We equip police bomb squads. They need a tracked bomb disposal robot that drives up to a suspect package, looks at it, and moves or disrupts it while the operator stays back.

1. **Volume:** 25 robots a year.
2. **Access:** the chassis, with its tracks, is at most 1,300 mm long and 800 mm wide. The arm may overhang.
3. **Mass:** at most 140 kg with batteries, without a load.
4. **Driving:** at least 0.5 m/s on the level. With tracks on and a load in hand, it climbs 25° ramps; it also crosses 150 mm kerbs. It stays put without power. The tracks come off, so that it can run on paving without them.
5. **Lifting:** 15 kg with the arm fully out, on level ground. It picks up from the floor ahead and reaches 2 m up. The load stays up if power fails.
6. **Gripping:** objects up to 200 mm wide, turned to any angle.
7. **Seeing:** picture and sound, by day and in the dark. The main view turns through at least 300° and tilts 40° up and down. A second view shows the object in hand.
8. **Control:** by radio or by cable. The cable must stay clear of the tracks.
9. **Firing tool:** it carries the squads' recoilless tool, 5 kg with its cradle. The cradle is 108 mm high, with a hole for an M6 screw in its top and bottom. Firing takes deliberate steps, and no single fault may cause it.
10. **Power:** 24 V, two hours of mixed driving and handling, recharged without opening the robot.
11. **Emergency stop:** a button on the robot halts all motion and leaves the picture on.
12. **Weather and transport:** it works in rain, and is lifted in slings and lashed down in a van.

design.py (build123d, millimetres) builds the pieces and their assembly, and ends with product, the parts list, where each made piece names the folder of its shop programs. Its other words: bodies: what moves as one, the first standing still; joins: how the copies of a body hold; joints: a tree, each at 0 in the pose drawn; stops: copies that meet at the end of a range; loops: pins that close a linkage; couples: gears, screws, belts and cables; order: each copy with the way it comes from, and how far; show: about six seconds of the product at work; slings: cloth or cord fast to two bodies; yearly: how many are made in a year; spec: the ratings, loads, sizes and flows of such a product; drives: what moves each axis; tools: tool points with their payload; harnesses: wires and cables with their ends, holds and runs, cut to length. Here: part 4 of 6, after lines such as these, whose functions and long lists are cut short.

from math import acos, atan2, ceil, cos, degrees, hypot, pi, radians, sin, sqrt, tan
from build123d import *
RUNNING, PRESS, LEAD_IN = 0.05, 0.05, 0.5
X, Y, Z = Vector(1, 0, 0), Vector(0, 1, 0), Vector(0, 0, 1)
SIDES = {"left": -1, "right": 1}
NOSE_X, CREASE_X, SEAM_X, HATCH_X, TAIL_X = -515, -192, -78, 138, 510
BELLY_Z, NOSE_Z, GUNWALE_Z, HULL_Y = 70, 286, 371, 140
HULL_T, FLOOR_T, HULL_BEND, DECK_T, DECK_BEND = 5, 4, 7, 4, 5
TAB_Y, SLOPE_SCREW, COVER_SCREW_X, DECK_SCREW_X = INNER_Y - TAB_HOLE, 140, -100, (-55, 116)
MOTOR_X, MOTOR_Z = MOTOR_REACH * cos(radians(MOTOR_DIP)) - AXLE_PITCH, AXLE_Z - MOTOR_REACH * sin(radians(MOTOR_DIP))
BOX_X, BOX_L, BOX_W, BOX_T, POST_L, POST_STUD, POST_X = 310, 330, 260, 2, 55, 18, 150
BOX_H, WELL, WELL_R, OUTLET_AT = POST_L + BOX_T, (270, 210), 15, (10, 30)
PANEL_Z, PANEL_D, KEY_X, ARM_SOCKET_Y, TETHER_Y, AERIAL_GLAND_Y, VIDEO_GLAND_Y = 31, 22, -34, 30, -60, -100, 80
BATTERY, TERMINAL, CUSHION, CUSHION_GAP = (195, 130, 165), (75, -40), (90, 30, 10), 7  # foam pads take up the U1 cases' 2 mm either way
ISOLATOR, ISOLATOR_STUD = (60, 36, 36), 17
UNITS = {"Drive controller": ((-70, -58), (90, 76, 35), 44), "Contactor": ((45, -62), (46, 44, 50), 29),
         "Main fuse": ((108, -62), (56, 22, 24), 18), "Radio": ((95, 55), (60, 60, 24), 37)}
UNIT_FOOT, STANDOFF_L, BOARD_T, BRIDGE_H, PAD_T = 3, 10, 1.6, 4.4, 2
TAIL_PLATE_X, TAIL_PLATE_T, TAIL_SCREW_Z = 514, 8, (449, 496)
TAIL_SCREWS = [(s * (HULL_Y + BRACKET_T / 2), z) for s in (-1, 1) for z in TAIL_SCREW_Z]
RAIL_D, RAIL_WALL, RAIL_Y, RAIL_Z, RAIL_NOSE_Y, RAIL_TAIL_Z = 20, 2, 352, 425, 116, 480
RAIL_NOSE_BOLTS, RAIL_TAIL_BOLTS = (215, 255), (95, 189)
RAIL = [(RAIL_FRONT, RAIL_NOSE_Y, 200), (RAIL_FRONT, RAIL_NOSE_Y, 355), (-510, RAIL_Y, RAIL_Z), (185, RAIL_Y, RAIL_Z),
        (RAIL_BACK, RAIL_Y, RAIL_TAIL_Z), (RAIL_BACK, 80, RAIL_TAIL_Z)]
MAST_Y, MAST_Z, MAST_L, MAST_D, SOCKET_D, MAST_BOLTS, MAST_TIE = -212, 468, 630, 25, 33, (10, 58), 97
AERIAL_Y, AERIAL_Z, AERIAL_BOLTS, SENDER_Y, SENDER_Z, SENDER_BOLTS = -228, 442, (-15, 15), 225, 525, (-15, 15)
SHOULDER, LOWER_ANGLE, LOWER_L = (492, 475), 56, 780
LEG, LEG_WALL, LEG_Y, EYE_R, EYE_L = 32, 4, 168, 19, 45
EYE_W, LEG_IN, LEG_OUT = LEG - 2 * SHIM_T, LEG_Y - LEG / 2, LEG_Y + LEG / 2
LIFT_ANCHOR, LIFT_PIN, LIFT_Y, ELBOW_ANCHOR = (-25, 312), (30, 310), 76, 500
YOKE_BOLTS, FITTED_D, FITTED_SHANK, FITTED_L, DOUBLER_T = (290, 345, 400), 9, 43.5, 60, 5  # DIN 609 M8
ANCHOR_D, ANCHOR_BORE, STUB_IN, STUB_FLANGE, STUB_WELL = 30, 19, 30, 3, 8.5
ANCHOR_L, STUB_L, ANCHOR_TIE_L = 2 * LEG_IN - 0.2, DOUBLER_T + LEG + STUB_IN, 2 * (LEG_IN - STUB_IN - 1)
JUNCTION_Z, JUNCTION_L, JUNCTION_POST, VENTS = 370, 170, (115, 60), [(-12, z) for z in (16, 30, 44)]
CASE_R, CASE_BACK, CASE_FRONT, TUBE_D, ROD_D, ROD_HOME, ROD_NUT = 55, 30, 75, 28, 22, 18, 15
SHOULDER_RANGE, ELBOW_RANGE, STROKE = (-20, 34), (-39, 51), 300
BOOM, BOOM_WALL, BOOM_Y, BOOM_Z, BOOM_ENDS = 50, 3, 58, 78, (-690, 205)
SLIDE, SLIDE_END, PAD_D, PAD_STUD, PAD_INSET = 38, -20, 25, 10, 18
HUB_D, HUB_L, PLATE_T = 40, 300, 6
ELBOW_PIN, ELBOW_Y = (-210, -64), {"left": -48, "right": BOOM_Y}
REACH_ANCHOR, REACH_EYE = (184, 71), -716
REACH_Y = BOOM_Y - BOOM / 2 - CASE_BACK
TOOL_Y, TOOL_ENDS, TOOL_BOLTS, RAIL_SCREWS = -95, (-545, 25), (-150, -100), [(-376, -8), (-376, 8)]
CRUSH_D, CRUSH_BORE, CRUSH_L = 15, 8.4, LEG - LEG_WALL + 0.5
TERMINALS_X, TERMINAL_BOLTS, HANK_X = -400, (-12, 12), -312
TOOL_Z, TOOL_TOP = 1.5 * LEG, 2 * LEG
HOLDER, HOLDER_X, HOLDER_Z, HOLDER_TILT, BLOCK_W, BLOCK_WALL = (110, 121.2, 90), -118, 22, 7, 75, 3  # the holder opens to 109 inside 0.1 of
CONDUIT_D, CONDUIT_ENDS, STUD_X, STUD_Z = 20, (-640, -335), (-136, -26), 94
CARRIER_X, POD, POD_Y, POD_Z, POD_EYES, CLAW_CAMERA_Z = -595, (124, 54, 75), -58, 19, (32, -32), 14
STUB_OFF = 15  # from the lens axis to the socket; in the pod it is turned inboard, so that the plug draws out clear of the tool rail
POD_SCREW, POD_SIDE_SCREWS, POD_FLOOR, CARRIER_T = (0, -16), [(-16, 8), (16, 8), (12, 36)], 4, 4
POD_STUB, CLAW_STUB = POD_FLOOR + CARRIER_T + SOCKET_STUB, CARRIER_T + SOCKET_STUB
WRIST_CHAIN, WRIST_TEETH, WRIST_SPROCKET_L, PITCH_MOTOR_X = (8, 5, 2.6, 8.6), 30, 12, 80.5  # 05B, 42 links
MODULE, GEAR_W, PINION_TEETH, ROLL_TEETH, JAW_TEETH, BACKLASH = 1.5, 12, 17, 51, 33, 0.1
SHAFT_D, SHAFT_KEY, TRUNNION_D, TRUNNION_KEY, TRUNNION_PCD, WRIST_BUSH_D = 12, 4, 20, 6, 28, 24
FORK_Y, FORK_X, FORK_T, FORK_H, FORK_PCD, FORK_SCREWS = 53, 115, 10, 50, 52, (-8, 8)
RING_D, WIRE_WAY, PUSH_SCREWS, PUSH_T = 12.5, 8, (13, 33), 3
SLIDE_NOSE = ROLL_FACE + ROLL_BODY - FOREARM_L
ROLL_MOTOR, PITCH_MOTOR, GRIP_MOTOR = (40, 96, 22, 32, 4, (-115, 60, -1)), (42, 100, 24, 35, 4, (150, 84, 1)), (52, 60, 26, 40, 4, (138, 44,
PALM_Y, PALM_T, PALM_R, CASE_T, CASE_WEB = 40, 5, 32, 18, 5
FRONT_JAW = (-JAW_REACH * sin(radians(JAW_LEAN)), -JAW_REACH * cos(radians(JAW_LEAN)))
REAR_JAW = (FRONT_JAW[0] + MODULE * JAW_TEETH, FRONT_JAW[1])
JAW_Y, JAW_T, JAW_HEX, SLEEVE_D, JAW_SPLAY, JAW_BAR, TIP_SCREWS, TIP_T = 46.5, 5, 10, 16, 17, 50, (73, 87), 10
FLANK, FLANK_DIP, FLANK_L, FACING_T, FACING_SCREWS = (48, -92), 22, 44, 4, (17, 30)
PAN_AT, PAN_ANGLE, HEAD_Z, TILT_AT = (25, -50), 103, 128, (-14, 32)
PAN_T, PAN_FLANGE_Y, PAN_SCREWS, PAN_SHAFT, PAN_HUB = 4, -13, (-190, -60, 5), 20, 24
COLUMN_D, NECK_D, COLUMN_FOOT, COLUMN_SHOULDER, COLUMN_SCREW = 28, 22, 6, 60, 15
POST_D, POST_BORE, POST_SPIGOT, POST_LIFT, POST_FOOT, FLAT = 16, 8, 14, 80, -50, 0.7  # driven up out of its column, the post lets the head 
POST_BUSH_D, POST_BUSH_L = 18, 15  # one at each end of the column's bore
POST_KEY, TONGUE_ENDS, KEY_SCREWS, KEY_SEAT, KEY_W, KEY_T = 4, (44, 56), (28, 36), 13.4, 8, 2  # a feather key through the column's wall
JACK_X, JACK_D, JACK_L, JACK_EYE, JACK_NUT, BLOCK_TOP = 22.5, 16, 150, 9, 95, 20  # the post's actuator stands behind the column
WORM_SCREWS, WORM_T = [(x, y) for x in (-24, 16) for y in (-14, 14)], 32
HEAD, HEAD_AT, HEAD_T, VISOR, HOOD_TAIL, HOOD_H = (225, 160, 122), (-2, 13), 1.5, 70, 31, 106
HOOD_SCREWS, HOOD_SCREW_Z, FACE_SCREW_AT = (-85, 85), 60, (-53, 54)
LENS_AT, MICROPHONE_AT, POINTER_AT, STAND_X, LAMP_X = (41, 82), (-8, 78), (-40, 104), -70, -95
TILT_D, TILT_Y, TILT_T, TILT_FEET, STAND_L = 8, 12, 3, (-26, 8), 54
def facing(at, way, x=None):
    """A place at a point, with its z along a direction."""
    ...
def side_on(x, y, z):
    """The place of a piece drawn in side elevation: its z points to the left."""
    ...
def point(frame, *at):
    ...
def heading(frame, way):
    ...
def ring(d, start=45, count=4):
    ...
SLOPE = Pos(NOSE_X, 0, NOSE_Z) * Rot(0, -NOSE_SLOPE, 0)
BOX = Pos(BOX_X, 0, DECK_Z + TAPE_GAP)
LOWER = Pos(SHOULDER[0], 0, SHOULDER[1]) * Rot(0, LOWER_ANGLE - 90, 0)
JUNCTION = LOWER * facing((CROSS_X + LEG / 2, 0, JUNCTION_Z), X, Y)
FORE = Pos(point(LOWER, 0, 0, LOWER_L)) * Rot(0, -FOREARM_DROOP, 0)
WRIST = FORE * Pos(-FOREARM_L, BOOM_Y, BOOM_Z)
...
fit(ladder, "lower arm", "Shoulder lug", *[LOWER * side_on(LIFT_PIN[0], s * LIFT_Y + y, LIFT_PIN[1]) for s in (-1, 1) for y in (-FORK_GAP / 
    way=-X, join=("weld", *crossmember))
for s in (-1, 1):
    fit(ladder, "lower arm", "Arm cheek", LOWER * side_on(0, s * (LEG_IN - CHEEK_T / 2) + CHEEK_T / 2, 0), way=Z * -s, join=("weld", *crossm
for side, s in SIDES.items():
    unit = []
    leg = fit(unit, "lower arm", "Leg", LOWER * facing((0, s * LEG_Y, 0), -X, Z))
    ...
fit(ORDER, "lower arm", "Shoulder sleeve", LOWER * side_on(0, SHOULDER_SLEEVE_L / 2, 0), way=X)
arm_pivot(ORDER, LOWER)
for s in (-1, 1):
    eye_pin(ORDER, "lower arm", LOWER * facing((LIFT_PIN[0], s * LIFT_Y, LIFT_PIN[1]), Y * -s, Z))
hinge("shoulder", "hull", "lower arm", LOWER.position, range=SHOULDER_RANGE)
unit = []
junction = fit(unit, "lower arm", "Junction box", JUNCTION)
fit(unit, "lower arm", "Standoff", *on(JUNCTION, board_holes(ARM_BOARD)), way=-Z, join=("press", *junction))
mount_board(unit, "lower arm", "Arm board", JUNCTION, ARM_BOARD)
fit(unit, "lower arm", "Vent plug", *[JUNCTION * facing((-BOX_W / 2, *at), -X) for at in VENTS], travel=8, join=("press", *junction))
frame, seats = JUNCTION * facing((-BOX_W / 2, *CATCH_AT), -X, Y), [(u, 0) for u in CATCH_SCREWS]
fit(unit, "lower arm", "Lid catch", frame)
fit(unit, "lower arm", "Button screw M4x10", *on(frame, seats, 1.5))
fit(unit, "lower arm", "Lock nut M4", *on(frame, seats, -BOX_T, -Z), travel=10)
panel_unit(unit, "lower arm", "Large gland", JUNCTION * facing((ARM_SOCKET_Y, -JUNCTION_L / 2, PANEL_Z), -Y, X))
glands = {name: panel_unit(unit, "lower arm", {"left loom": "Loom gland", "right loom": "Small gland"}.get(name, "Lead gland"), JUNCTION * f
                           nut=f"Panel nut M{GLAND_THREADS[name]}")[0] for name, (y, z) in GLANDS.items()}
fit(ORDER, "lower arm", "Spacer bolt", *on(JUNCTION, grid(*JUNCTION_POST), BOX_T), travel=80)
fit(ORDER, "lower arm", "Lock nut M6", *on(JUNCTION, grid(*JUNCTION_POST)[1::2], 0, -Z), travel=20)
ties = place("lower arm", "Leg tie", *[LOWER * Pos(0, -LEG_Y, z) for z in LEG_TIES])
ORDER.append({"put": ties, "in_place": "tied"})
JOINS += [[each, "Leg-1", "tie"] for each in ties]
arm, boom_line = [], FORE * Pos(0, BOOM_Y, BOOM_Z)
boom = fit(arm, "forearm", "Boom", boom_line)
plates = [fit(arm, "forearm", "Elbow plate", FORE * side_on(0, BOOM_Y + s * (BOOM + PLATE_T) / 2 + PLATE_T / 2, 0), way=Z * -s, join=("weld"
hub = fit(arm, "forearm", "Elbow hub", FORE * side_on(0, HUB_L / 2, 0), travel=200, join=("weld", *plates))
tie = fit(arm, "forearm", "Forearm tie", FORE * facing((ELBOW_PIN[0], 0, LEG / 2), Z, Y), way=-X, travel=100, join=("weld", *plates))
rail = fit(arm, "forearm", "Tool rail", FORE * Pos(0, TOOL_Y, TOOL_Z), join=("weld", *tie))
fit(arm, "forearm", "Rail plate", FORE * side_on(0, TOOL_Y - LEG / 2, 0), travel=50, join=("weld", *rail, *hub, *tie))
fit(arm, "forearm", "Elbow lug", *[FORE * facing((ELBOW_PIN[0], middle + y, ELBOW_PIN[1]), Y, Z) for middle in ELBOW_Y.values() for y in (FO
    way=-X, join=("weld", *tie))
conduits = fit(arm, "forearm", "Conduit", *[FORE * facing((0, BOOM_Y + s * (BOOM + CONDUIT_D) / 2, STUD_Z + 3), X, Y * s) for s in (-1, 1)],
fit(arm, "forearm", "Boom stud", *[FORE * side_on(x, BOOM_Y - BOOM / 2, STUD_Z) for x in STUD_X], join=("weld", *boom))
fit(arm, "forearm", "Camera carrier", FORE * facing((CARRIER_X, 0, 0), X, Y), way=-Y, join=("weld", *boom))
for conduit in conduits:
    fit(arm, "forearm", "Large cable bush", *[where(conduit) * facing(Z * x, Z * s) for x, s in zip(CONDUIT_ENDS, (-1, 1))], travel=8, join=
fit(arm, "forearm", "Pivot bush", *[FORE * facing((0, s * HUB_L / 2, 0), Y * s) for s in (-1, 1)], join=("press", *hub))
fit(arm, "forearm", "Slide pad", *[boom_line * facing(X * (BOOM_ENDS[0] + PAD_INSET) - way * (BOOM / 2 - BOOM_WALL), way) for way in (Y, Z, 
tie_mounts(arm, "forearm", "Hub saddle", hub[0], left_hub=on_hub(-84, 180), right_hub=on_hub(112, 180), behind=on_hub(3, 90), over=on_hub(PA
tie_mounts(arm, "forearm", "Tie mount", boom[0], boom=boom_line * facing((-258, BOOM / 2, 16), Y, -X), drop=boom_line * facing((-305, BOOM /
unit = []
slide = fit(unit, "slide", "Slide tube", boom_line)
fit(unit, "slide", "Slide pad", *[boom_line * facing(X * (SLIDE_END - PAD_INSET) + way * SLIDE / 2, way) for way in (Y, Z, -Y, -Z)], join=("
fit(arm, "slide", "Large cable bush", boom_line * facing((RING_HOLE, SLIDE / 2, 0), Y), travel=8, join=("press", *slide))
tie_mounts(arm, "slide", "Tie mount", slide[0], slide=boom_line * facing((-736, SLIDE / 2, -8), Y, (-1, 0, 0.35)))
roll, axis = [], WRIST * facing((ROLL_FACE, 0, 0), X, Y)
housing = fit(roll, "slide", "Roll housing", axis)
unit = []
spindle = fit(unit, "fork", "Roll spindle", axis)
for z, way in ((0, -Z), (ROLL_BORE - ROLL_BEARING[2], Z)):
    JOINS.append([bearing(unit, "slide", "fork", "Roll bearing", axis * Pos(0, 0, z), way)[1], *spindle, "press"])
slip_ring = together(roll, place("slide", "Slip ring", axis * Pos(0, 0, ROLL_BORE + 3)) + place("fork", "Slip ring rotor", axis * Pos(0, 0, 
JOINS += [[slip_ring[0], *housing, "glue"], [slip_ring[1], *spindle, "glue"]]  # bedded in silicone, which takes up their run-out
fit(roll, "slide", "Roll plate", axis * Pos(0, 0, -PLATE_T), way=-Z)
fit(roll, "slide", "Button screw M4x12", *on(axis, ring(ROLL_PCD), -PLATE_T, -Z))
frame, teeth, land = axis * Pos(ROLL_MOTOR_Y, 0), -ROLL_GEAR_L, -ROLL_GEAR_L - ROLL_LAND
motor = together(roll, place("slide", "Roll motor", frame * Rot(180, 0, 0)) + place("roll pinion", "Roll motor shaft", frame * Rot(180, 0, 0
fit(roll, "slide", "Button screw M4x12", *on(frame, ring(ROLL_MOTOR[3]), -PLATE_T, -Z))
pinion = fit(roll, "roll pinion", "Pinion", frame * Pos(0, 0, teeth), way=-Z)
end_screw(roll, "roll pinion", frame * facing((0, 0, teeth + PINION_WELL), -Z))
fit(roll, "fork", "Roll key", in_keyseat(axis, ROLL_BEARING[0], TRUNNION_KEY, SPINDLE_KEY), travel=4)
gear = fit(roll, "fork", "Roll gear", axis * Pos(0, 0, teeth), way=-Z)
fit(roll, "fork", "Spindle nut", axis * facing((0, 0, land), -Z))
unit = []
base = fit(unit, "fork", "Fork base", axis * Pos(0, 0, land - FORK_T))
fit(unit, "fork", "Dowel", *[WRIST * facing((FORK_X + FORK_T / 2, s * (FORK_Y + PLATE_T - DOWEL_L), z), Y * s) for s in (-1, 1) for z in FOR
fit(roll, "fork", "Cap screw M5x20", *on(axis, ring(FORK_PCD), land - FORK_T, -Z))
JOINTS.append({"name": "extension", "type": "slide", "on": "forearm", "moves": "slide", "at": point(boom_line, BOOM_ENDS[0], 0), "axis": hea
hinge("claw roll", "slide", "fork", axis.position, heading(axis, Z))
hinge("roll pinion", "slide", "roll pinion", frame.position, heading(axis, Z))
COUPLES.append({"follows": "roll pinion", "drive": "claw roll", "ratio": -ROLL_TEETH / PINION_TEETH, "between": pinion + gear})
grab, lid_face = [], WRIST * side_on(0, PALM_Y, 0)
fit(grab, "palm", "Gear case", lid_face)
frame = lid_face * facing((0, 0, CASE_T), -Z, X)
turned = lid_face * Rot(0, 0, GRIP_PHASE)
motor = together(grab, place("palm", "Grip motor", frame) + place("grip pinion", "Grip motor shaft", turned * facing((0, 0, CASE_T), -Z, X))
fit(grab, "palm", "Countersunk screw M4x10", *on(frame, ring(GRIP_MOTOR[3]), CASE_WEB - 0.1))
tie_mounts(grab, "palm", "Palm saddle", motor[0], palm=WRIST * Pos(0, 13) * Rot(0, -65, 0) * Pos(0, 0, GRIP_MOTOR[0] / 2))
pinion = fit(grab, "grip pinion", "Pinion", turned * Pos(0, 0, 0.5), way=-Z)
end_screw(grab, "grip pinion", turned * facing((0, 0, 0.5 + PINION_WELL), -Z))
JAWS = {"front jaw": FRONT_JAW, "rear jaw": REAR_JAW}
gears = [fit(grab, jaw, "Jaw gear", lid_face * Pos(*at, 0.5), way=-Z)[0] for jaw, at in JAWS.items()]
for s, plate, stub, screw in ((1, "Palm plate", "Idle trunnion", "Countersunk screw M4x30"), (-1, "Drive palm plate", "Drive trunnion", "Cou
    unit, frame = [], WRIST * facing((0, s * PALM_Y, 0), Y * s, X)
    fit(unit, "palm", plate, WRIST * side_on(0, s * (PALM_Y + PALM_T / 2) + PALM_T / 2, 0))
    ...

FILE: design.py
for (jaw, (x, z)), hand in zip(JAWS.items(), (1, -1)):
    frame = WRIST * facing((x, 0, z), Y * -hand, X * hand)
    fit(grab, jaw, "Jaw shaft", frame * Pos(0, 0, -JAW_Y - JAW_T), travel=110)
    for s in (-1, 1):
        fit(grab, jaw, "Jaw sleeve", frame * facing((0, 0, s * JAW_Y), Z * s, X))
        fit(grab, jaw, "Jaw plate", frame * Pos(0, 0, s * (JAW_Y + JAW_T / 2) - JAW_T / 2), way=Z * s)
        fit(grab, jaw, "Jaw washer", frame * facing((0, 0, s * (JAW_Y + JAW_T)), Z * s))
        fit(grab, jaw, "Button screw M5x10", frame * facing((0, 0, s * (JAW_Y + JAW_T + 1.2)), Z * s))
        if s < 0:
            fit(grab, jaw, "Jaw bar", frame * ALONG_JAW.location * Pos(JAW_BAR, 0, -JAW_Y))
        fit(grab, jaw, "Button screw M4x12", *on(frame * ALONG_JAW.location, [(JAW_BAR + at, 0) for at in BAR_SCREWS], s * (JAW_Y + JAW_T), Z * s))
    tip_z, along = JAW_Y + JAW_T / 2 - hand * (JAW_T + TIP_T) / 2, frame * ALONG_JAW.location
    for s in (-1, 1):
        unit, finger = [], frame * Pos(0, 0, s * tip_z - TIP_T / 2)
        fit(unit, jaw, "Jaw tip", finger)
        fit(unit, jaw, "Jaw facing", finger, travel=15)
        fit(unit, jaw, "Countersunk screw M3x10", *[finger * seat * Pos(0, 0, FACING_T - 0.1) for seat in FACING_SEATS], travel=12)
        bring(grab, f"{jaw} finger {len(PLACES['Jaw tip'])}", unit, heading(frame, -Y), 40)
    fit(grab, jaw, "Short jaw bar" if hand > 0 else "Jaw bar", along * Pos(sum(TIP_SCREWS) / 2, 0, -min(JAW_Y, tip_z - TIP_T / 2)), way=-Y)
    for s in (-1, 1):
        fit(grab, jaw, "Button screw M4x25", *on(along, [(at, 0) for at in TIP_SCREWS], s * max(JAW_Y + JAW_T, tip_z + TIP_T / 2), Z * s))
hinge("grip", "palm", "front jaw", point(lid_face, *FRONT_JAW), range=(0, 86), after={"wrist pitch": 90})
hinge("rear jaw", "palm", "rear jaw", point(lid_face, *REAR_JAW), range=(-86, 0))
hinge("grip pinion", "palm", "grip pinion", lid_face.position)
COUPLES += [{"follows": "rear jaw", "drive": "grip", "ratio": -1, "between": gears[::-1]},
            {"follows": "grip pinion", "drive": "grip", "ratio": -JAW_TEETH / PINION_TEETH, "between": [*pinion, gears[0]]}]
drive("grip", motor, 30, 60, 15)  # for heavy, smooth loads it closes with its peak, and its brake then holds the squeeze

# The fork closes on the grab's trunnions; a chain on the left side pitches it
for s in (-1, 1):
    unit, outside = [], WRIST * facing((0, s * (FORK_Y + PLATE_T), 0), Y * s, X)
    cheek = fit(unit, "fork", "Fork cheek", outside * Pos(0, 0, -PLATE_T))
    fit(unit, "fork", "Wrist bush", outside * facing((0, 0, -PLATE_T), -Z), join=("press", *cheek))
    if s < 0:
        frame = outside * Pos(PITCH_MOTOR_X, 0, -PLATE_T)
        motor = together(unit, place("fork", "Pitch motor", frame) + place("pitch pinion", "Pitch motor shaft", frame), Y)
        fit(unit, "fork", "Button screw M4x12", *on(frame, ring(PITCH_MOTOR[3]), PLATE_T))
        tie_mounts(unit, "fork", "Motor saddle", motor[0], motor=WRIST * Pos(PITCH_MOTOR_X, -15) * Rot(0, 25, 0) * Pos(0, 0, PITCH_MOTOR[0] / 2))
    bring(roll, f"fork cheek {len(PLACES['Fork cheek'])}", unit, Y * s, 30)
    fit(roll, "fork", "Button screw M5x16", *on(outside, [(FORK_X + FORK_T / 2, y) for y in FORK_SCREWS]))
    if s < 0:
        bring(roll, "grab", grab, Y, 40)
frame = WRIST * facing((0, -PALM_Y - PALM_T - SPROCKET_SEAT - WRIST_SPROCKET_L, 0), Y, X)
fit(roll, "palm", "Wrist key", in_keyseat(frame, TRUNNION_D, TRUNNION_KEY, SPROCKET_SEAT + WRIST_SPROCKET_L - WRIST_KEY_AT), travel=10)
wheels = fit(roll, "pitch pinion", "Wrist pinion", frame * Pos(PITCH_MOTOR_X, 0), way=-Z) + fit(roll, "palm", "Wrist sprocket", frame, way=-Z)
end_screw(roll, "pitch pinion", frame * facing((PITCH_MOTOR_X, 0, 0), -Z))
fit(roll, "palm", "Wrist cap", frame * Rot(180, 0, 0))
fit(roll, "palm", "Button screw M6x16", frame * facing((0, 0, -7), -Z))
roll.append({"put": place("fork", "Wrist chain", frame * Pos(0, 0, WRIST_CHAIN[2] / 2)), "in_place": "wound"})
hinge("wrist pitch", "fork", "palm", WRIST.position, range=(0, 120))
hinge("pitch pinion", "fork", "pitch pinion", point(WRIST, PITCH_MOTOR_X, 0))
COUPLES.append({"follows": "pitch pinion", "drive": "wrist pitch", "between": wheels, "belt": "Wrist chain-1"})
drive("wrist pitch", motor, 30, 40, 15)
bring(arm, "wrist", roll, heading(FORE, -X), 60)

# The extension actuator lies along the boom's left side
frame = FORE * facing((REACH_ANCHOR[0], REACH_Y, REACH_ANCHOR[1]), -Y, -X)
reach = place("forearm", "Extension case", frame) + place("forearm", "Extension tube", frame) + place("slide", "Extension rod", frame * Pos(REACH_SPAN[0], 0) * Rot(90, 0, 0))
together(arm, reach, heading(FORE, X), 950)
fit(arm, "forearm", "Dome pin", frame * Pos(0, 0, CASE_FRONT), travel=170)
cap(arm, "forearm", frame * facing((0, 0, -CASE_BACK - BOOM), -Z))
for s in (-1, 1):
    fit(arm, "slide", "Push plate", boom_line * Pos(SLIDE_NOSE, 0, s * (SLIDE + PUSH_T) / 2 - PUSH_T / 2), way=Z * s)
    fit(arm, "slide", "Button screw M6x14", *on(boom_line, [(SLIDE_NOSE + x, 0) for x in PUSH_SCREWS], s * (SLIDE / 2 + PUSH_T), Z * s))
fit(arm, "slide", "Eye spacer", FORE * facing((REACH_EYE, REACH_Y, BOOM_Z + SLIDE / 2), -Z, -Y), way=X)
eye_pin(arm, "slide", FORE * facing((REACH_EYE, REACH_Y, BOOM_Z), Z, Y))
STOPS += [{"joint": "extension", "at": end, "between": reach[1:]} for end in (0, STROKE)]
drive("extension", reach[1:], 900, 1100, 28)

# Cameras and the tool holder on the forearm
frame = FORE * facing((CARRIER_X, POD_Y, POD_Z), -X, -Y)
fit(arm, "forearm", "Camera pod", frame)
fit(arm, "forearm", "Hood screw", frame * Pos(*POD_SCREW, POD[2]), *[frame * facing((POD[0] / 2, *at), X) for at in POD_SIDE_SCREWS], travel=15)
for piece, glass, x in zip(("Pod lamp", "Pod camera"), ("Pod lamp glass", "Pod camera glass"), POD_EYES):
    together(arm, place("forearm", piece, frame * Pos(x, 0, POD_FLOOR) * Rot(0, 0, 90)) + place("forearm", glass, frame * Pos(x, 0, POD[2] - 1.8)), heading(frame, Z), 95)
fit(arm, "forearm", "Button screw M6x16", *on(frame, [(x, 0) for x in POD_EYES], -CARRIER_T, -Z), travel=20)
frame = FORE * facing((CARRIER_X, BOOM_Y, CLAW_CAMERA_Z), -X, -Y)
fit(arm, "forearm", "Claw camera", frame, travel=20)
fit(arm, "forearm", "Button screw M6x12", *on(frame, [(-22, 0), (22, 0)], -CARRIER_T, -Z))
fit(arm, "forearm", "Button screw M5x10", *[FORE * side_on(x, TOOL_Y - LEG / 2, TOOL_Z + z) for x, z in RAIL_SCREWS])  # they close the threads for a tool's clip
frame = FORE * HOLDER_FRAME
fit(arm, "forearm", "Holder block", frame * Pos(0, 0, BLOCK_W / 2) * Rot(0, 0, 90))
fit(arm, "forearm", "Crush tube", *on(frame, HOLDER_BOLTS, BLOCK_WALL), way=Y, travel=60)
fit(arm, "forearm", "Tool holder", frame * Pos(0, 0, BLOCK_W))
fit(arm, "forearm", "Holder bolt", *on(frame, HOLDER_BOLTS, BLOCK_W + PLATE_T), travel=140)
fit(arm, "forearm", "Crush sleeve", *on(frame, HOLDER_BOLTS, -PLATE_T - LEG_WALL, -Z), travel=45)
fit(arm, "forearm", "Lock nut M8", *on(frame, HOLDER_BOLTS, -PLATE_T - LEG_WALL - CRUSH_L, -Z), travel=15)
fit(arm, "forearm", "Thumb screw", *[frame * facing((0, s * HOLDER[1] / 2, BLOCK_W + HOLDER[2] - 30), Y * s) for s in (-1, 1)])
frame = FORE * Pos(TERMINALS_X, TOOL_Y, LEG)
posts = [place("forearm", piece, frame * facing((-20, -10, z), -X))[0] for piece, z in (("Black terminal", -16), ("Red terminal", -33))]
together(arm, place("forearm", "Terminal box", frame) + posts + place("forearm", "Safety key", frame * side_on(0, -21, -22)), heading(FORE, -Z))
fit(arm, "forearm", "Button screw M5x10", *on(frame, [(x, 0) for x in TERMINAL_BOLTS], LEG_WALL), travel=45)
frame = FORE * Pos(HANK_X, TOOL_Y, LEG)
fit(arm, "forearm", "Tool lead", frame * Pos(0, 0, -2.7), way=-Z)
strap = place("forearm", "Hank strap", frame * facing((0, 0, 0), X, Y))
arm.append({"put": strap, "in_place": "tied"})
JOINS += [[*strap, other, "tie"] for other in (*rail, "Tool lead-1")]

# The pan unit, and the head that tilts on its post
unit, lift, frame, turned = [], [], FORE * Pos(*PAN_AT, TOOL_TOP), PAN * Rot(0, 0, 180)
fit(unit, "forearm", "Pan bracket", FORE)
motor = together(unit, place("forearm", "Pan motor", frame) + place("pan", "Pan output", turned), heading(FORE, -Z))
fit(unit, "forearm", "Button screw M4x10", *on(frame, WORM_SCREWS, PAN_T))
column = fit(lift, "pan", "Pan column", turned)
for z, way in ((PAN_HUB, -Z), (COLUMN_TOP - POST_BUSH_L, Z)):
    fit(lift, "pan", "Post bush", turned * Pos(0, 0, z), way=way, join=("press", *column))
seat = turned * ALONG_POST.offset(KEY_SEAT).location
fit(lift, "pan", "Post key", seat, travel=15)
fit(lift, "pan", "Button screw M3x6", *on(seat, [(x, 0) for x in KEY_SCREWS], KEY_T), travel=10)
fit(lift, "post", "Camera post", turned, travel=150)
eye = PAN * Pos(JACK_X, 0, COLUMN_SCREW)
jack = together(lift, place("post", "Post actuator", eye) + place("pan", "Post rod", eye), heading(PAN, X))
fit(lift, "pan", "Button screw M4x16", eye * facing((JACK_EYE / 2, 0, 0), X))
bring(unit, "camera post", lift, heading(FORE, Z), 60)
fit(unit, "pan", "Set screw", turned * facing((PAN_SHAFT / 2 - FLAT + 6, 0, COLUMN_SCREW), X), travel=12)
bring(arm, "pan unit", unit, heading(FORE, Z), 80)
fit(arm, "forearm", "Button screw M4x10", *on(FORE, [(x, TOOL_Y) for x in PAN_SCREWS], TOOL_TOP + PAN_T))
cap(arm, "forearm", *[FORE * side_on(x, PAN_FLANGE_Y - PAN_T, STUD_Z) for x in STUD_X])
hinge("camera pan", "forearm", "pan", PAN.position, heading(FORE, Z), range=(-170 - PAN_ANGLE, 170 - PAN_ANGLE))
drive("camera pan", motor, 3, 6, 10)  # here and at the tilt the brake is a self-locking worm
JOINTS.append({"name": "camera post", "type": "slide", "on": "pan", "moves": "post", "at": PAN.position, "axis": heading(FORE, Z), "range": (0, POST_LIFT)})
STOPS += [{"joint": "camera post", "at": end, "between": jack} for end in (0, POST_LIFT)]
drive("camera post", jack[::-1], 100, 150, 10)  # its lead screw locks itself

head, unit, pivot, shell = [], [], HEAD_FRAME * Pos(TILT_AT[0], 0, TILT_AT[1]), HEAD_FRAME * Pos(*HEAD_AT)
frame = pivot * facing((0, -TILT_Y - TILT_T, 0), Y, -X)
motor = together(unit, place("head", "Tilt motor", frame) + place("post", "Tilt output", frame), Z)
fit(unit, "head", "Tilt motor bracket", pivot * facing((0, -TILT_Y, 0), -Y, X), way=-Z)
fit(unit, "head", "Countersunk screw M4x10", *on(frame, WORM_SCREWS, TILT_T - 0.1))
fit(unit, "post", "Tilt block", HEAD_FRAME * Pos(0, 0, TILT_AT[1]), way=Y)
fit(unit, "post", "Set screw", pivot * facing((1 - TILT_D / 2 - 6, 0, 0), -X), travel=15)
frame, cheek = pivot * facing((0, TILT_Y, 0), Y, -X), []
fit(cheek, "head", "Tilt bush", frame * Rot(180, 0, 0), join=("press", *fit(cheek, "head", "Tilt bush bracket", frame)))
bring(unit, "tilt cheek", cheek, heading(frame, Z), 20)
fit(head, "head", "Head tray", shell)
bring(head, "tilt unit", unit, heading(FORE, Z), 130)
seats = [(TILT_AT[0] + x, s * (TILT_Y + 41)) for x in TILT_FEET for s in (-1, 1)]
fit(head, "head", "Button screw M4x12", *on(HEAD_FRAME, seats, 0, -Z))
fit(head, "head", "Lock nut M4", *on(HEAD_FRAME, seats, HEAD_T + TILT_T), travel=130)
tie_mounts(head, "head", "Tie mount", "Head tray-1", head=shell * facing((30, HEAD_T - HEAD[1] / 2, 88), Y, (-1, 0, -0.25)))
front = lambda y, z: HEAD_FRAME * facing((HEAD_AT[0] - HEAD[0] / 2, y, z), -X, Y)
fit(head, "head", "Hood screw", front(*FACE_SCREW_AT), travel=15)
panel_unit(head, "head", "Microphone", front(*MICROPHONE_AT), HEAD_T, "Panel nut M12")
panel_unit(head, "head", "Laser pointer", front(*POINTER_AT), HEAD_T, "Panel nut M12")
frame = HEAD_FRAME * Pos(STAND_X, LENS_AT[0])
fit(head, "head", "Camera stand", frame * Pos(0, 0, HEAD_T), travel=130)
camera = place("head", "Zoom camera", frame * Pos(0, 0, HEAD_T + STAND_L)) + place("head", "Zoom camera glass", front(*LENS_AT))
head.append({"put": camera, "path": [heading(frame, X * 12), heading(frame, Z * 80)]})
fit(head, "head", "Camera screw", frame * Rot(180, 0, 0), travel=70)
bring(arm, "head", head, heading(FORE, Z), 120)
fit(arm, "post", "Set screw", *[seat * facing((tip + 6, 0, PAN_TOP - POST_SCREW), X) for seat, tip in ((turned, POST_SPIGOT / 2 - FLAT), (PAN, JACK_X + (JACK_D - RUNNING) / 2))], travel=22)
# With the post down the arm board holds the head level; it raises the post 2 mm ahead of each degree of tilt, which clears the forearm at any pan
hinge("camera tilt", "post", "head", pivot.position, heading(pivot, Y), range=(-45, 45), after={"camera post": POST_LIFT})
drive("camera tilt", motor, 5, 7, 5)

# The elbow
bring(ORDER, "forearm", arm, Z, 150)
arm_pivot(ORDER, LOWER * Pos(0, 0, LOWER_L))
unit, anchor, elbows = [], LOWER * Pos(0, 0, ELBOW_ANCHOR), {}
fit(unit, "lower arm", "Anchor tube", anchor * side_on(0, ANCHOR_L / 2, 0))
fit(unit, "lower arm", "Anchor tie", anchor * side_on(0, ANCHOR_TIE_L / 2, 0), travel=ANCHOR_L)
for (side, s), piece in zip(SIDES.items(), ("Anchor spacer", "Long spacer")):
    y = ELBOW_Y[side]
    elbows[side] = lift_actuator(f"{side} elbow", "lower arm", "forearm", ELBOW_FOOT + Y * y, point(FORE, ELBOW_PIN[0], y, ELBOW_PIN[1]), ELBOW_SPAN, -Y, staged=True)
    together(unit, elbows[side], Y * s, 180)
    fit(unit, "lower arm", piece, anchor * facing((0, s * LEG_IN, 0), Y * -s, X), way=-Z, travel=80)
bring(ORDER, "elbow drive", unit, heading(LOWER, -X), 150)
for side, s in SIDES.items():
    frame = anchor * facing((0, s * (LEG_OUT + DOUBLER_T), 0), Y * s, X)
    fit(ORDER, "lower arm", "Anchor stub", frame, travel=75)
    fit(ORDER, "lower arm", "Anchor screw", frame * Pos(0, 0, STUB_FLANGE - STUB_WELL), travel=95)
    eye_pin(ORDER, "forearm", FORE * facing((ELBOW_PIN[0], ELBOW_Y[side], ELBOW_PIN[1]), Y * s, Z))
hinge("elbow", "lower arm", "forearm", FORE.position, range=ELBOW_RANGE)
# The arm board reads the stroke and lowers the current limit as the lever grows, so that the elbow never makes more than its peak
drive("elbow", elbows["right"][::2], 320, 620, 4.8)  # both actuators push, on a lever of 54 to 204 mm; one is named, and torque and speed are the least

# Tail plate, aerials, mast and rails; the covers close last
tail = facing((TAIL_PLATE_X + TAIL_PLATE_T, 0, 0), X, Y)
fit(ORDER, "hull", "Tail plate", tail * Pos(0, 0, -TAIL_PLATE_T))
fit(ORDER, "hull", "Countersunk screw M5x20", *on(tail, TAIL_SCREWS, -0.15))
for side, s in SIDES.items():
    frame, seats = facing((NOSE_X, s * RAIL_NOSE_Y, 0), -X, Z), [(z, 0) for z in RAIL_NOSE_BOLTS]
    unit, ends = [], [facing((x, s * y, z), out) for (x, y, z), out in ((RAIL[0], -Z), (RAIL[-1], Y * -s))]
    fit(unit, "hull", "Rail plug", *ends, travel=20, join=("press", *fit(unit, "hull", f"{side.capitalize()} rail", Pos())))
    bring(ORDER, f"{side} rail", unit, Z, 220)
    fit(ORDER, "hull", "Button screw M6x30", *on(tail, [(s * y, RAIL_TAIL_Z) for y in RAIL_TAIL_BOLTS], RAIL_D))
    fit(ORDER, "hull", "Button screw M5x35", *on(frame, seats, RAIL_D))
    fit(ORDER, "hull", "Lock nut M5", *on(frame, seats, -FLOOR_T, -Z), travel=15)
frame = Pos(TAIL_PLATE_X, AERIAL_Y, AERIAL_Z)
together(ORDER, place("hull", "Aerial", frame) + place("hull", "Aerial coil", frame * Pos(*WHIP_AT, 320)), Z, 160)
fit(ORDER, "hull", "Button screw M5x16", *on(tail, [(AERIAL_Y + y, AERIAL_Z) for y in AERIAL_BOLTS]))
unit, seats = [], [(SENDER_Y, SENDER_Z + z) for z in SENDER_BOLTS]
fit(unit, "hull", "Video sender", Pos(TAIL_PLATE_X - POST_L, SENDER_Y, SENDER_Z))
fit(unit, "hull", "Spacer bolt", *on(tail, seats, -TAIL_PLATE_T - POST_L))
bring(ORDER, "video sender", unit, Y, 60)
fit(ORDER, "hull", "Button screw M6x16", *on(tail, seats))
unit, frame = [], Pos(TAIL_PLATE_X - SOCKET_D / 2, MAST_Y, MAST_Z)
mast = fit(unit, "hull", "Mast", frame)
top = fit(unit, "hull", "Mast cap", frame * Pos(0, 0, MAST_L), join=("weld", *mast))
fit(unit, "hull", "Tether hook", frame * Pos(13, 0, MAST_L + 5), way=X, join=("weld", *top))
fit(unit, "hull", "Mast socket", frame, way=-Z, travel=240)
unit.append({"put": place("hull", "Mast tie", frame * Pos(0, 0, MAST_TIE)), "in_place": "tied"})
JOINS.append(["Mast tie-1", "Mast socket-1", "tie"])
bring(ORDER, "mast", unit, Z, 80)
fit(ORDER, "hull", "Cap screw M6x40", *on(tail, [(MAST_Y, MAST_Z + z) for z in MAST_BOLTS], -TAIL_PLATE_T - SOCKET_D, -Z), travel=50)
unit, frame = [], shell * Pos(LAMP_X, 0, HEAD[2] + 2 * HEAD_T)
fit(unit, "head", "Head hood", shell)
together(unit, [place("head", piece, frame)[0] for piece in ("Floodlight foot", "Floodlight", "Floodlight lens", "Floodlight guard")], heading(FORE, Z))
fit(unit, "head", "Lamp nut", frame * facing((0, 0, -HEAD_T), -Z))
bring(ORDER, "hood", unit, heading(FORE, Z), 130)
fit(ORDER, "head", "Hood screw", *[shell * facing((x, s * (HEAD[1] / 2 + HEAD_T), HOOD_SCREW_Z), Y * s) for x in HOOD_SCREWS for s in (-1, 1)], travel=15)
for body, piece, seal, frame, posts, way in (("lower arm", "Junction lid", "Junction seal", JUNCTION, JUNCTION_POST, Z),
                                            ("hull", "Electronics lid", "Deck box seal", BOX, (POST_X, TAB_Y), X)):
    unit, rim = [], frame * Pos(0, 0, BOX_H)
    fit(unit, body, seal, rim, way=-Z, join=("glue", *fit(unit, body, piece, rim)))
    if body == "hull":
        fit(unit, body, "Lid pad", rim * Pos(118, 78, BOX_T), travel=10, join=("glue", piece + "-1"))
    bring(ORDER, piece.lower(), unit, heading(frame, way), 420)
    fit(ORDER, body, "Button screw M6x12", *on(frame, grid(*posts), BOX_H + BOX_T), travel=15)
fit(ORDER, "hull", "Nose cover", Pos(), travel=12, before=[X * 10, Z * 160])

fit(ORDER, "hull", "Thumb screw", *[seat * Pos(0, s * TAB_Y, DECK_T) for seat in (SLOPE * Pos(SLOPE_SCREW, 0), Pos(COVER_SCREW_X, 0, GUNWALE_Z)) for s in (-1, 1)], travel=20)

# ---- Wiring
# Supplies, from two 12 V 35 Ah batteries in series, behind the isolator:
#   PACK  24 V, 60 A fuse, contactor: the drive controller, and by it both drive motors (20 A each, "drive" harnesses)
#   VP    24 V, 30 A fuse behind the contactor. The main board parts it by two 15 A fuses:
#   VS    the shoulder's pair of actuators (2 x 6 A), and
#   VM    the arm cable, with the elbow's pair. Each pair has a PWM bridge; each actuator an 8 A fuse, a shunt and a 6 A limit of its own
#   VT    the tool's supply: VP by way of a 2.5 A fuse and a switch on the main board, and a core of its own in the arm cable
#   VA    24 V, 10 A fuse on the arm board: current-limited H-bridges for extension, pan, tilt and post (left loom) and roll, pitch and grip (right loom)
#   VW    behind it: the three wrist brakes (1 A)
#   +24V  5 A fuse and key switch: the converters and, as VL behind a 1 A time-lag fuse on the arm board, the lamps
#   STOP  +24V by way of the stop button: the contactor's coil and, as VB behind a 2 A fuse, both track brakes
#   +12V  2 A on each board: radio and video sender; three cameras and the laser. +5V, 0.5 A on each board: logic, amplifiers, microphone
#   CHARGE  10 A fuse ahead of the contactor: contacts 7 and 8 of the tether socket take a 24 V 7 A charger
# The stop button itself breaks the brakes' supply and the contactor's coil; the video and the lamps stay on. The main board reads STOP, and closes neither again before a reset.
# Every drive of arm and head but the roll has a potentiometer. By them the boards keep the ranges, set the elbow's current limit (6 A up to a lever
# of 103 mm, 3 A at 204) and keep the wrist 50 mm off nose, hitch and rails. A pair stops when its currents differ by 2 A or its strokes by 2 mm.
# The tool's posts are dead and shorted until the safety key is turned. Firing then takes both controllers: the main board switches VT on at the command to arm;
# the arm board reads back VT, the relay's driver and the firing transistor before it closes the relay; and only a train of pulses turns that transistor on.
# The arm cable carries VM, +24V, the RS-485 bus, video with a return of its own, sound and VT. Cables that carry video or data, and the tool's, are screened.
def both(*motors):
    return [motor + pole for motor in motors for pole in ("_A", "_B")]


def sensed(motor):
    return [*both(motor), motor + "_SENSE", "GND"]


def paired(actuator):
    """One actuator of a pair: its motor on the outer pins, its potentiometer between them."""
    return [actuator + "_A", actuator + "_SENSE", "GND", actuator + "_B"]


def braked(motor):
    return [*both(motor), "VW", motor + "_BRAKE"]


ARM_CORES = ["VM", "GND", "+24V", "GND", *both("BUS"), "VIDEO", "VIDEO_RETURN", "AUDIO", "VT"]
RING_WAYS = [net for motor in ("PITCH", "GRIP") for net in (*braked(motor), motor + "_SENSE", "GND")]
RING_AMPS, PAIRED_AMPS = [1, 1, 0.2, 0.2, 0.01, 0.01] * 2, [6, 0.01, 0.01, 6]
PLUGS = {"Main board": {"J1": ["GND", "VP"], "J2": ["+24V", "+24V", "STOP", "STOP", "COIL"], "J3": ["DRIVE_TX", "DRIVE_RX", "GND"], "J4": ["VB", "BRAKE"], "J5": ["VB", "BRAKE"],
                        "J6": paired("LIFT1"), "J7": paired("LIFT2"), "J8": ARM_CORES, "J9": ["+12V", "GND", "RADIO_TX", "RADIO_RX"],
                        "J10": [*both("TETHER"), "TETHER_VIDEO", "GND", "AUDIO", "GND"], "J11": ["+12V", "GND", "SENDER_VIDEO", "AUDIO"]},
         "Arm board": {"J1": ARM_CORES, "J2": paired("ELBOW1"), "J3": paired("ELBOW2"), "J4": sensed("REACH"), "J5": braked("ROLL") + RING_WAYS,
                       "J6": ["+12V", "GND", "VIDEO1", "RANGE"], "J8": sensed("PAN"), "J9": ["+12V", "GND", "VIDEO3", "VL", "SPOT"],
                       "J10": [*both("TOOL"), "GND"],  # the third contact takes the screen's drain wire
                       "J7": [*sensed("TILT"), *sensed("POST"), "VL", "FLOOD", "+12V", "GND", "VIDEO2", "ZOOM", "MIC", "GND", "+12V", "LASER"]}}
COLOURS = ["red", "black", "yellow", "white", "blue", "green", "orange", "grey", "brown", "violet", "pink",
           *["white-" + stripe for stripe in ("blue", "red", "black", "green", "orange", "brown", "violet")]]
HEAVY, MOTOR_WIRE, FEED, CHARGE_WIRE, HOOK_UP, FINE = "10 mm2 silicone", "4 mm2 silicone", "AWG12 silicone", "AWG16 silicone", "AWG22 silicone", "AWG26 PTFE"
ARM_CABLE_D, HARNESSES = 13, []


def end(copy, by, frame, at, out, row=None, **more):
    return {"on": copy, "by": by, "at": point(frame, *at), "out": heading(frame, Vector(out).normalized()), **({"row": heading(frame, row)} if row else {}), **more}


def on_unit(copy, by, at, out=Z, row=Y, **more):
    """An end given in the coordinates of its own unit."""
    return end(copy, by, where(copy), at, out, row, **more)


def on_top(unit, by, x, y, out=Z, row=Y):
    return on_unit(unit + "-1", by, (x, y, UNITS[unit][1][2]), out, Z if "ring" in by else row)


def on_board(name, *refs):
    return {ref: {"board": name + "-1", "ref": ref, "fitted_in_place": True, "keyed": "label and length"} for ref in refs}


def hold(frame, at, along, **how):
    return {**how, "at": point(frame, *at), "along": heading(frame, Vector(along).normalized())}


def in_gland(copy):
    return hold(where(copy), (0, 0, 5), Z, by=copy)


def tied(mount, d):
    return hold(where(MOUNTS[mount]), (0, 0, BRIDGE_H + d / 2 + 0.1), X, tie=MOUNTS[mount])


def led(frame, *points):
    return [point(frame, *p) for p in points]


def sleeved(*via):
    return {"via": via, "cover": "sleeve"}


def fan(name, ref, size, *loads, start=None):
    """The wires of a board's plug, pin by pin, to loads given as (end, wires, amps)."""
    pins = [(to, k, amps) for to, count, amps in loads for k in range(count)]
    return [[net, f"{start or ref}.{pin + 1}", f"{to}.{k + 1}", f"{size} {COLOURS[k]}", amps] for pin, (net, (to, k, amps)) in enumerate(zip(PLUGS[name][ref], pins))]


def cable(name, ref, first, to, amps, mm2, d, screened=False, to_pin=1):
    """A cable from a board's plug, from its pin first onward, with a core for each current in amps."""
    cores = [[PLUGS[name][ref][first + k - 1], str(first + k), str(to_pin + k), COLOURS[k], current] for k, current in enumerate(amps)]
    return {"kind": f"{len(cores)}x{mm2}{' screened' * screened} PTFE robot cable", "d": d, "from": ref, "to": to, "cores": cores}


def harness(name, after, ends, runs, wires=(), holds=None, cables=()):
    HARNESSES.append({"name": name, "after": after, "ends": ends, "holds": holds or {}, "runs": runs, "wires": wires, "cables": cables})


def jumper(name, after, a, way, b, net, wire, amps):
    harness(name, after, {"a": a, "b": b}, [["a", *way, "b"]], [[net, "a.1", "b.1", wire, amps]])


# Power
WORLD, POST_Z, CONTROLLER_X = Pos(), BATTERY[2] + 5, UNITS["Drive controller"][1][0] / 2
post = lambda k, s: on_unit(f"Battery-{k}", "ring M6", (s * TERMINAL[0], TERMINAL[1], POST_Z), BATTERY_LEADS[k, s], Z)
controller = lambda s, y, **more: on_unit("Drive controller-1", "screw", (s * CONTROLLER_X, y, 18), X * s, **more)
jumper("Battery link", "@battery strap", post(1, 1), [96, (238, -84, 254)], post(2, -1), "MID", HEAVY + " red", 45)
isolator = lambda s: on_unit("Isolator-1", "ring M6", (s * ISOLATOR_STUD, ISOLATOR[1] / 2, -ISOLATOR[2] / 2), -Z, Y)
jumper("Battery plus", "@battery strap", post(2, 1), [61, (450, -52, 258)], isolator(1), "BATTERY", HEAVY + " red", 45)
jumper("Isolator link", "@electronics", isolator(-1), [100, (456, -84, 282)], on_top("Main fuse", "ring M6", 20, -5, X), "ISOLATED", HEAVY + " red", 45)
jumper("Battery minus", "@electronics", post(1, -1), [130], controller(-1, 0), "GND", HEAVY + " black", 45)
jumper("Fuse link", "@electronics", on_top("Main fuse", "ring M6", -20, -5, -Y), [87, (372, -112, 326)], on_top("Contactor", "ring M6", 8, -12, -Y), "FUSED", HEAVY + " red", 45)
jumper("Controller feed", "@electronics", on_top("Contactor", "ring M6", -10, -12, -X), [75], controller(1, -16), "PACK", HEAVY + " red", 40)
jumper("Arm fuse link", "@electronics", on_top("Contactor", "ring M6", -10, 6, X), [75, (375, -56, 352)], on_top("Main fuse", "spade 6.3", -10, 6), "PACK", FEED + " red", 24)
harness("Board feed", "@electronics", {**on_board("Main board", "J1"), "fuse": on_unit("Main fuse-1", "spade 6.3", (-10, 11, 16), Y, X), "minus": controller(1, 22)},
        [["J1", 120, (285, -5, 345), (300, -34, 318), "minus"], ["J1", 170, (310, 5, 350), (380, -10, 318), "fuse"]],
        [["GND", "J1.1", "minus.1", FEED + " black", 26], ["VP", "J1.2", "fuse.1", FEED + " red", 24]])
for k, (side, s) in enumerate(SIDES.items(), 1):
    motor, brake, lift = f"Drive motor-{k}", f"J{3 + k}", f"J{5 + k}"
    harness(f"{side.capitalize()} drive", "@electronics",
            {"motor": end(motor, "lead", WORLD, (MOTOR_X - 180, s * 42, MOTOR_Z + 40), Z), "out": controller(-1, s * 24, pitch=10), **on_board("Main board", brake)},
            [sleeved("motor", 205, (-255, s * 38, 234), "gearbox", 232, (-40, s * 16, 240), (30, s * 9, 284), "strap"), ["strap", 132 - 12 * s, (135, s * 20 - 40, 298), "out"], ["strap", 145, (146, 22 + s * 10, 320), brake]],
            [[net, f"motor.{pin}", f"out.{pin}", f"{MOTOR_WIRE} {COLOURS[pin - 1]}", 20] for pin, net in enumerate(both(side.upper()), 1)],
            {"gearbox": tied(side + " gearbox", 10.5), "strap": tied(side, 10.5)}, [cable("Main board", brake, 1, "motor", [0.4] * 2, 0.25, 2.4, to_pin=3)])
    harness(f"{side.capitalize()} shoulder", "Anchor pin-1",
            {"motor": end(lifts[side][0], "lead", Pos(LIFT_FOOT), (CASE_R, s * LIFT_Y, 0), X, Y), **on_board("Main board", lift)},
            [["motor", 255 - s * 23, (100, 25 + s * 55, 325), (195, 73 + s * 23, 345), lift]], cables=[cable("Main board", lift, 1, "motor", PAIRED_AMPS, 1, 5.2)])

# In and about the deck box
harness("Stop circuit", "@deck box",
        {**on_board("Main board", "J2"), "fuse": on_top("Main fuse", "spade 4.8", 6, 6), "key": on_unit("Key switch-1", "screw", (0, 0, -28), -Z, X, pitch=8),
         "stop": on_unit("Stop button-1", "screw", (0, 0, -30), -Z, X, pitch=8), "coil": on_top("Contactor", "spade 4.8", 10, 16, Z, X)},
        [["J2", 65, "fork"], ["fork", 130, (285, -45, 404), "key"], ["fork", 205, (350, 8, 392), (425, 4, 345), "stop"], ["fork", 110, (340, -35, 392), "coil"], ["fork", 165, (385, -40, 385), "fuse"]],
        [[net, a, b, HOOK_UP + " " + colour, amps] for net, a, b, colour, amps in (
            ("KEY", "fuse.1", "key.1", "red", 3), ("+24V", "key.2", "J2.1", "orange", 3), ("+24V", "J2.2", "stop.1", "orange", 1),
            ("STOP", "stop.2", "J2.3", "yellow", 1), ("STOP", "J2.4", "coil.1", "yellow", 0.2), ("COIL", "coil.2", "J2.5", "blue", 0.2))],
        {"fork": hold(WORLD, (310, 5, 370), Z)})
harness("Drive link", "@deck box", {**on_board("Main board", "J3"), "unit": on_top("Drive controller", "JST XH 3", -25, 15, Z, X)},
        [["J3", 120, (200, -12, 358), "unit"]], cables=[cable("Main board", "J3", 1, "unit", [0.01] * 3, 0.25, 2.9, True)])
harness("Radio link", "@deck box", {**on_board("Main board", "J9"), "unit": on_top("Radio", "JST XH 4", -15, 0)},
        [["J9", 110, (346, 56, 348), "unit"]], cables=[cable("Main board", "J9", 1, "unit", [0.2] * 4, 0.25, 3.2, True)])
cups = lambda socket, count: on_unit(socket, "solder", (0, 0, -14), -Z, X, pins={str(k + 1): point(where(socket), *p, -14) for k, p in enumerate(ring(13, 0, count))})
harness("Tether link", "@deck box",
        {**on_board("Main board", "J10"), "socket": cups("Tether socket-1", 8), "fuse": on_unit("Main fuse-1", "spade 6.3", (16, 11, 16), Y, X), "minus": controller(1, 4)},
        [["socket", 70, "fork"], ["fork", 85, (415, -12, 322), "fuse"], ["fork", 170, (370, -28, 350), (312, -45, 325), "minus"], ["fork", 180, (390, -5, 338), (340, 30, 352), "J10"]],
        [["CHARGE", "fuse.1", "socket.7", CHARGE_WIRE + " red", 7], ["GND", "minus.1", "socket.8", CHARGE_WIRE + " black", 7]],
        {"fork": hold(WORLD, (420, -35, 365), (-0.3, 0.3, -1))}, [cable("Main board", "J10", 1, "socket", [0.05] * 6, 0.25, 3.7, True)])
CORE_SIZES = [("2.5 mm2", 12)] * 2 + [("0.5 mm2", 1.5)] * 2 + [("0.5 mm2", 0.05)] * 5 + [("0.5 mm2", 2)]
arm_wires = lambda a, b: [[net, f"{a}.{k + 1}", f"{b}.{k + 1}", f"{size} flex {COLOURS[k]}", amps] for k, (net, (size, amps)) in enumerate(zip(ARM_CORES, CORE_SIZES))]
harness("Arm link", "@deck box", {**on_board("Main board", "J8"), "socket": cups("Socket-1", len(ARM_CORES))},
        [["J8", 150, (222, 29, 388), "socket"]], arm_wires("J8", "socket"))
harness("Aerial lead", "Aerial-1", {"radio": on_top("Radio", "SMA", 18, -18), "aerial": on_unit("Aerial-1", "lead", (-62, 14, 8), -X)},
        [["radio", 380, (375, 20, 415), (250, -60, 418), "gland", 485, (102, -128, 403), (135, -160, 394), (185, -152, 392), (255, -145, 424), (323, -160, 466), (375, -200, 466), "aerial"]],
        holds={"gland": in_gland("Lead gland-1")}, cables=[{"kind": "RG-58 coax", "d": 5, "from": "radio", "to": "aerial", "amps": 0.2}])
harness("Sender lead", "@video sender", {**on_board("Main board", "J11"), "sender": on_unit("Video sender-1", "lead", (-20, 0, -25), -Z)},
        [["J11", 235, (345, 80, 390), "gland", 305, (540, 115, 406), (520, 185, 408), (452, 220, 440), "sender"]], holds={"gland": in_gland("Lead gland-2")},
        cables=[{**cable("Main board", "J11", 1, "sender", [0.5, 0.5, 0.02, 0.02], 0.25, 5.2), "kind": "4x0.25 screened cable"}])

# The yellow arm cable, and the elbow's actuators
harness("Arm cable", "@junction box",
        {"plug": {**on_unit("Arm plug-1", "M23 12", (0, 0, 78)), "on": "Socket-1", "drawn": "Arm plug-1", "amps": 28, "mm2": 2.5},
         "strip": hold(JUNCTION, (ARM_SOCKET_Y, 18 - JUNCTION_L / 2, PANEL_Z), Y, by="strip", body="lower arm"), **on_board("Arm board", "J1")},
        [["plug", 475, (-25, 32, 425), (-72, 42, 490), (-50, 50, 555), (15, 52, 580), (85, 54, 558), "tube",
          620, (225, 45, 482), (340, 33, 465), (440, 30, 515), (486, 30, 605), (470, 30, 700), "gland", 23, "strip", 60, point(JUNCTION, ARM_SOCKET_Y, -35, 48), "J1"]],
        arm_wires("strip", "J1"), {"tube": tied("tube", ARM_CABLE_D), "gland": in_gland("Large gland-1")},
        [{"kind": "10x0.5 yellow screened robot cable", "colour": "yellow", "d": ARM_CABLE_D, "from": "plug", "to": "strip",  # 2 x 2.5 + 8 x 0.5 mm2
          "cores": [[net, str(k + 1), str(k + 1), f"{COLOURS[k]} {size}", amps] for k, (net, (size, amps)) in enumerate(zip(ARM_CORES, CORE_SIZES))]}])
for k, (side, s) in enumerate(SIDES.items(), 1):
    frame, ref = LOWER * Pos(0, s * 42, ELBOW_ANCHOR) * Rot(0, -30, 0), f"J{1 + k}"
    harness(f"{side.capitalize()} elbow", "Anchor screw-2", {"motor": end(f"Elbow actuator-{k}", "lead", frame, (CASE_R, 0, 0), X, Y), **on_board("Arm board", ref)},
            [["motor", 145, point(LOWER, 100, s * 54, ELBOW_ANCHOR + 38), "gland", 120 - 10 * s, point(JUNCTION, s * 28, 36 + 4 * s, 46), ref]],
            holds={"gland": in_gland(glands[f"{side} elbow"])}, cables=[cable("Arm board", ref, 1, "motor", PAIRED_AMPS, 1, 5.2)])

# Two looms cross the elbow under its hub. The left one serves the extension, the pod and, through the camera post, the head
# Each unit has its plug; housings go on after threading
RAIL_SIDE, JACK_TIE = TOOL_Y + LEG / 2 + 2.5, (JACK_X - JACK_D / 2 - 2.8, 0, 148)
plug = lambda copy, by, at, out, row=X, **more: on_unit(copy, by, at, out, row, fitted_in_place=True, keyed="label and length", **more)
motor_plug = lambda copy, motor, pins: end(copy, f"M8 {pins}", where(copy) * motor_socket(motor[0], motor[5]), (0, 0, 0), Z, X, fitted_in_place=True, keyed="label and length")
stub = lambda copy, pins, length: plug(copy, f"M8 {pins}", (0, STUB_OFF, -length), -Z)
head_wires = fan("Arm board", "J7", FINE, ("tilt", 4, 0.3), ("jack", 4, 0.3), ("flood", 2, 0.5), ("zoom", 4, 0.3), ("mic", 2, 0.01), ("laser", 2, 0.03), start="strip")
harness("Left loom", "Anchor screw-2",
        {**on_board("Arm board", "J4", "J7", "J8", "J9", "J10"), "reach": end("Extension case-1", "screw", FORE, (REACH_ANCHOR[0], 0, REACH_ANCHOR[1] - CASE_R), -Z, Y),
         "pan": plug("Pan motor-1", "M8 4", (-92, 0, -WORM_T / 2), -X, Y, exit=heading(FORE, -Z)), "tool": on_unit("Terminal box-1", "screw", (0, 21, -15), Y, X),
         "spot": stub("Pod lamp-1", 3, POD_STUB), "pod": stub("Pod camera-1", 4, POD_STUB),
         "tilt": plug("Tilt motor-1", "JST PH 4", (0, 20, -23), Y), "jack": plug("Post actuator-1", "JST PH 4", (0, -JACK_D / 2, JACK_L), -Y, Z),
         "flood": plug("Floodlight foot-1", "JST XH 2", (0, 0, -12), -Z), "zoom": plug("Zoom camera-1", "JST PH 4", (40, -26, 30), -Y),
         "mic": plug("Microphone-1", "JST PH 2", (0, 0, -16), -Z), "laser": plug("Laser pointer-1", "JST PH 3", (0, 0, -16), -Z),
         "strip": hold(PAN * Pos(JACK_TIE), (0, 0, 6), Z, by="strip", body="post")},
        [*[[ref, length, point(JUNCTION, x, y, 42), "gland"] for ref, length, x, y in (("J4", 95, -62, 40), ("J7", 100, -82, 30), ("J8", 84, -83, 43), ("J9", 82, -93, 44), ("J10", 88, -72, 42))],
         sleeved("gland", 380, *led(LOWER, (118, -100, 600), (85, -92, 700)), "hub"),
         ["hub", 205, *led(FORE, (-45, -62, -16), (-42, -20, 16), (-3, 0, 29)), "behind", 390, *led(FORE, (70, 3, -95), (140, 0, -142), (195, 0, -100)), "reach"],
         ["hub", 140, *led(FORE, (-60, -72, -15)), "pan"],
         sleeved("hub", 300, *led(FORE, (-90, -72, -5), (-175, -58, 42)), "rail", 193, "pod tie"),
         ["rail", 160, *led(FORE, (-350, -58, 36), (-392, -48, 20)), "tool"],
         ["pod tie", 108, "spot"], ["pod tie", 130, "pod"],
         ["hub", 160, *led(FORE, (-44, -76, -17), (-46, -44, 18)), "over"],
         ["over", 720, *led(FORE, (85, -28, 22), (158, -20, -45), (92, -24, -120), (30, -42, -45)), *led(PAN, (0, 0, POST_FOOT), (0, 0, 40), (0, 0, PAN_TOP)), "post tie", 6, "strip"],
         ["strip", 45, *led(PAN, (10, -16, 168)), "jack"], sleeved("strip", 140, *led(HEAD_FRAME, (14, -22, 108), (58, -42, 104)), "head"),
         ["head", 65, "tilt"], ["head", 105, "zoom"], ["head", 145, "mic"], ["head", 135, "laser"], ["head", 175, *led(HEAD_FRAME, (-50, -42, 80), (-90, 2, 88)), "flood"]],
        head_wires,
        {"gland": in_gland(glands["left loom"]), "hub": tied("left_hub", 10.9), "behind": tied("behind", 3.9), "over": tied("over", 5.4), "head": tied("head", 4.8),
         "post tie": hold(PAN, JACK_TIE, Z, tie="Post actuator-1"),
         **{name: hold(FORE, (x, RAIL_SIDE, TOOL_Z), -X, tie="Tool rail-1") for name, x in (("rail", -270), ("pod tie", -460))}},
        [cable("Arm board", *each) for each in (("J4", 1, "reach", [2.5, 2.5, 0.01, 0.01], 0.5, 3.7), ("J8", 1, "pan", [0.3, 0.3, 0.01, 0.01], 0.25, 2.9), ("J9", 1, "pod", [0.15] * 3, 0.25, 2.9, True),
                                                ("J9", 4, "spot", [0.2] * 2, 0.25, 2.4), ("J10", 1, "tool", [2, 2, 0.01], 0.25, 2.9, True),
                                                ("J7", 1, "strip", [wire[4] for wire in head_wires], 0.14, 5.4, True))])

# The right one serves the claw camera and, by a loop that hangs under the boom, the wrist
CONDUIT_AT = (BOOM_Y + (BOOM + CONDUIT_D) / 2, STUD_Z + 3)
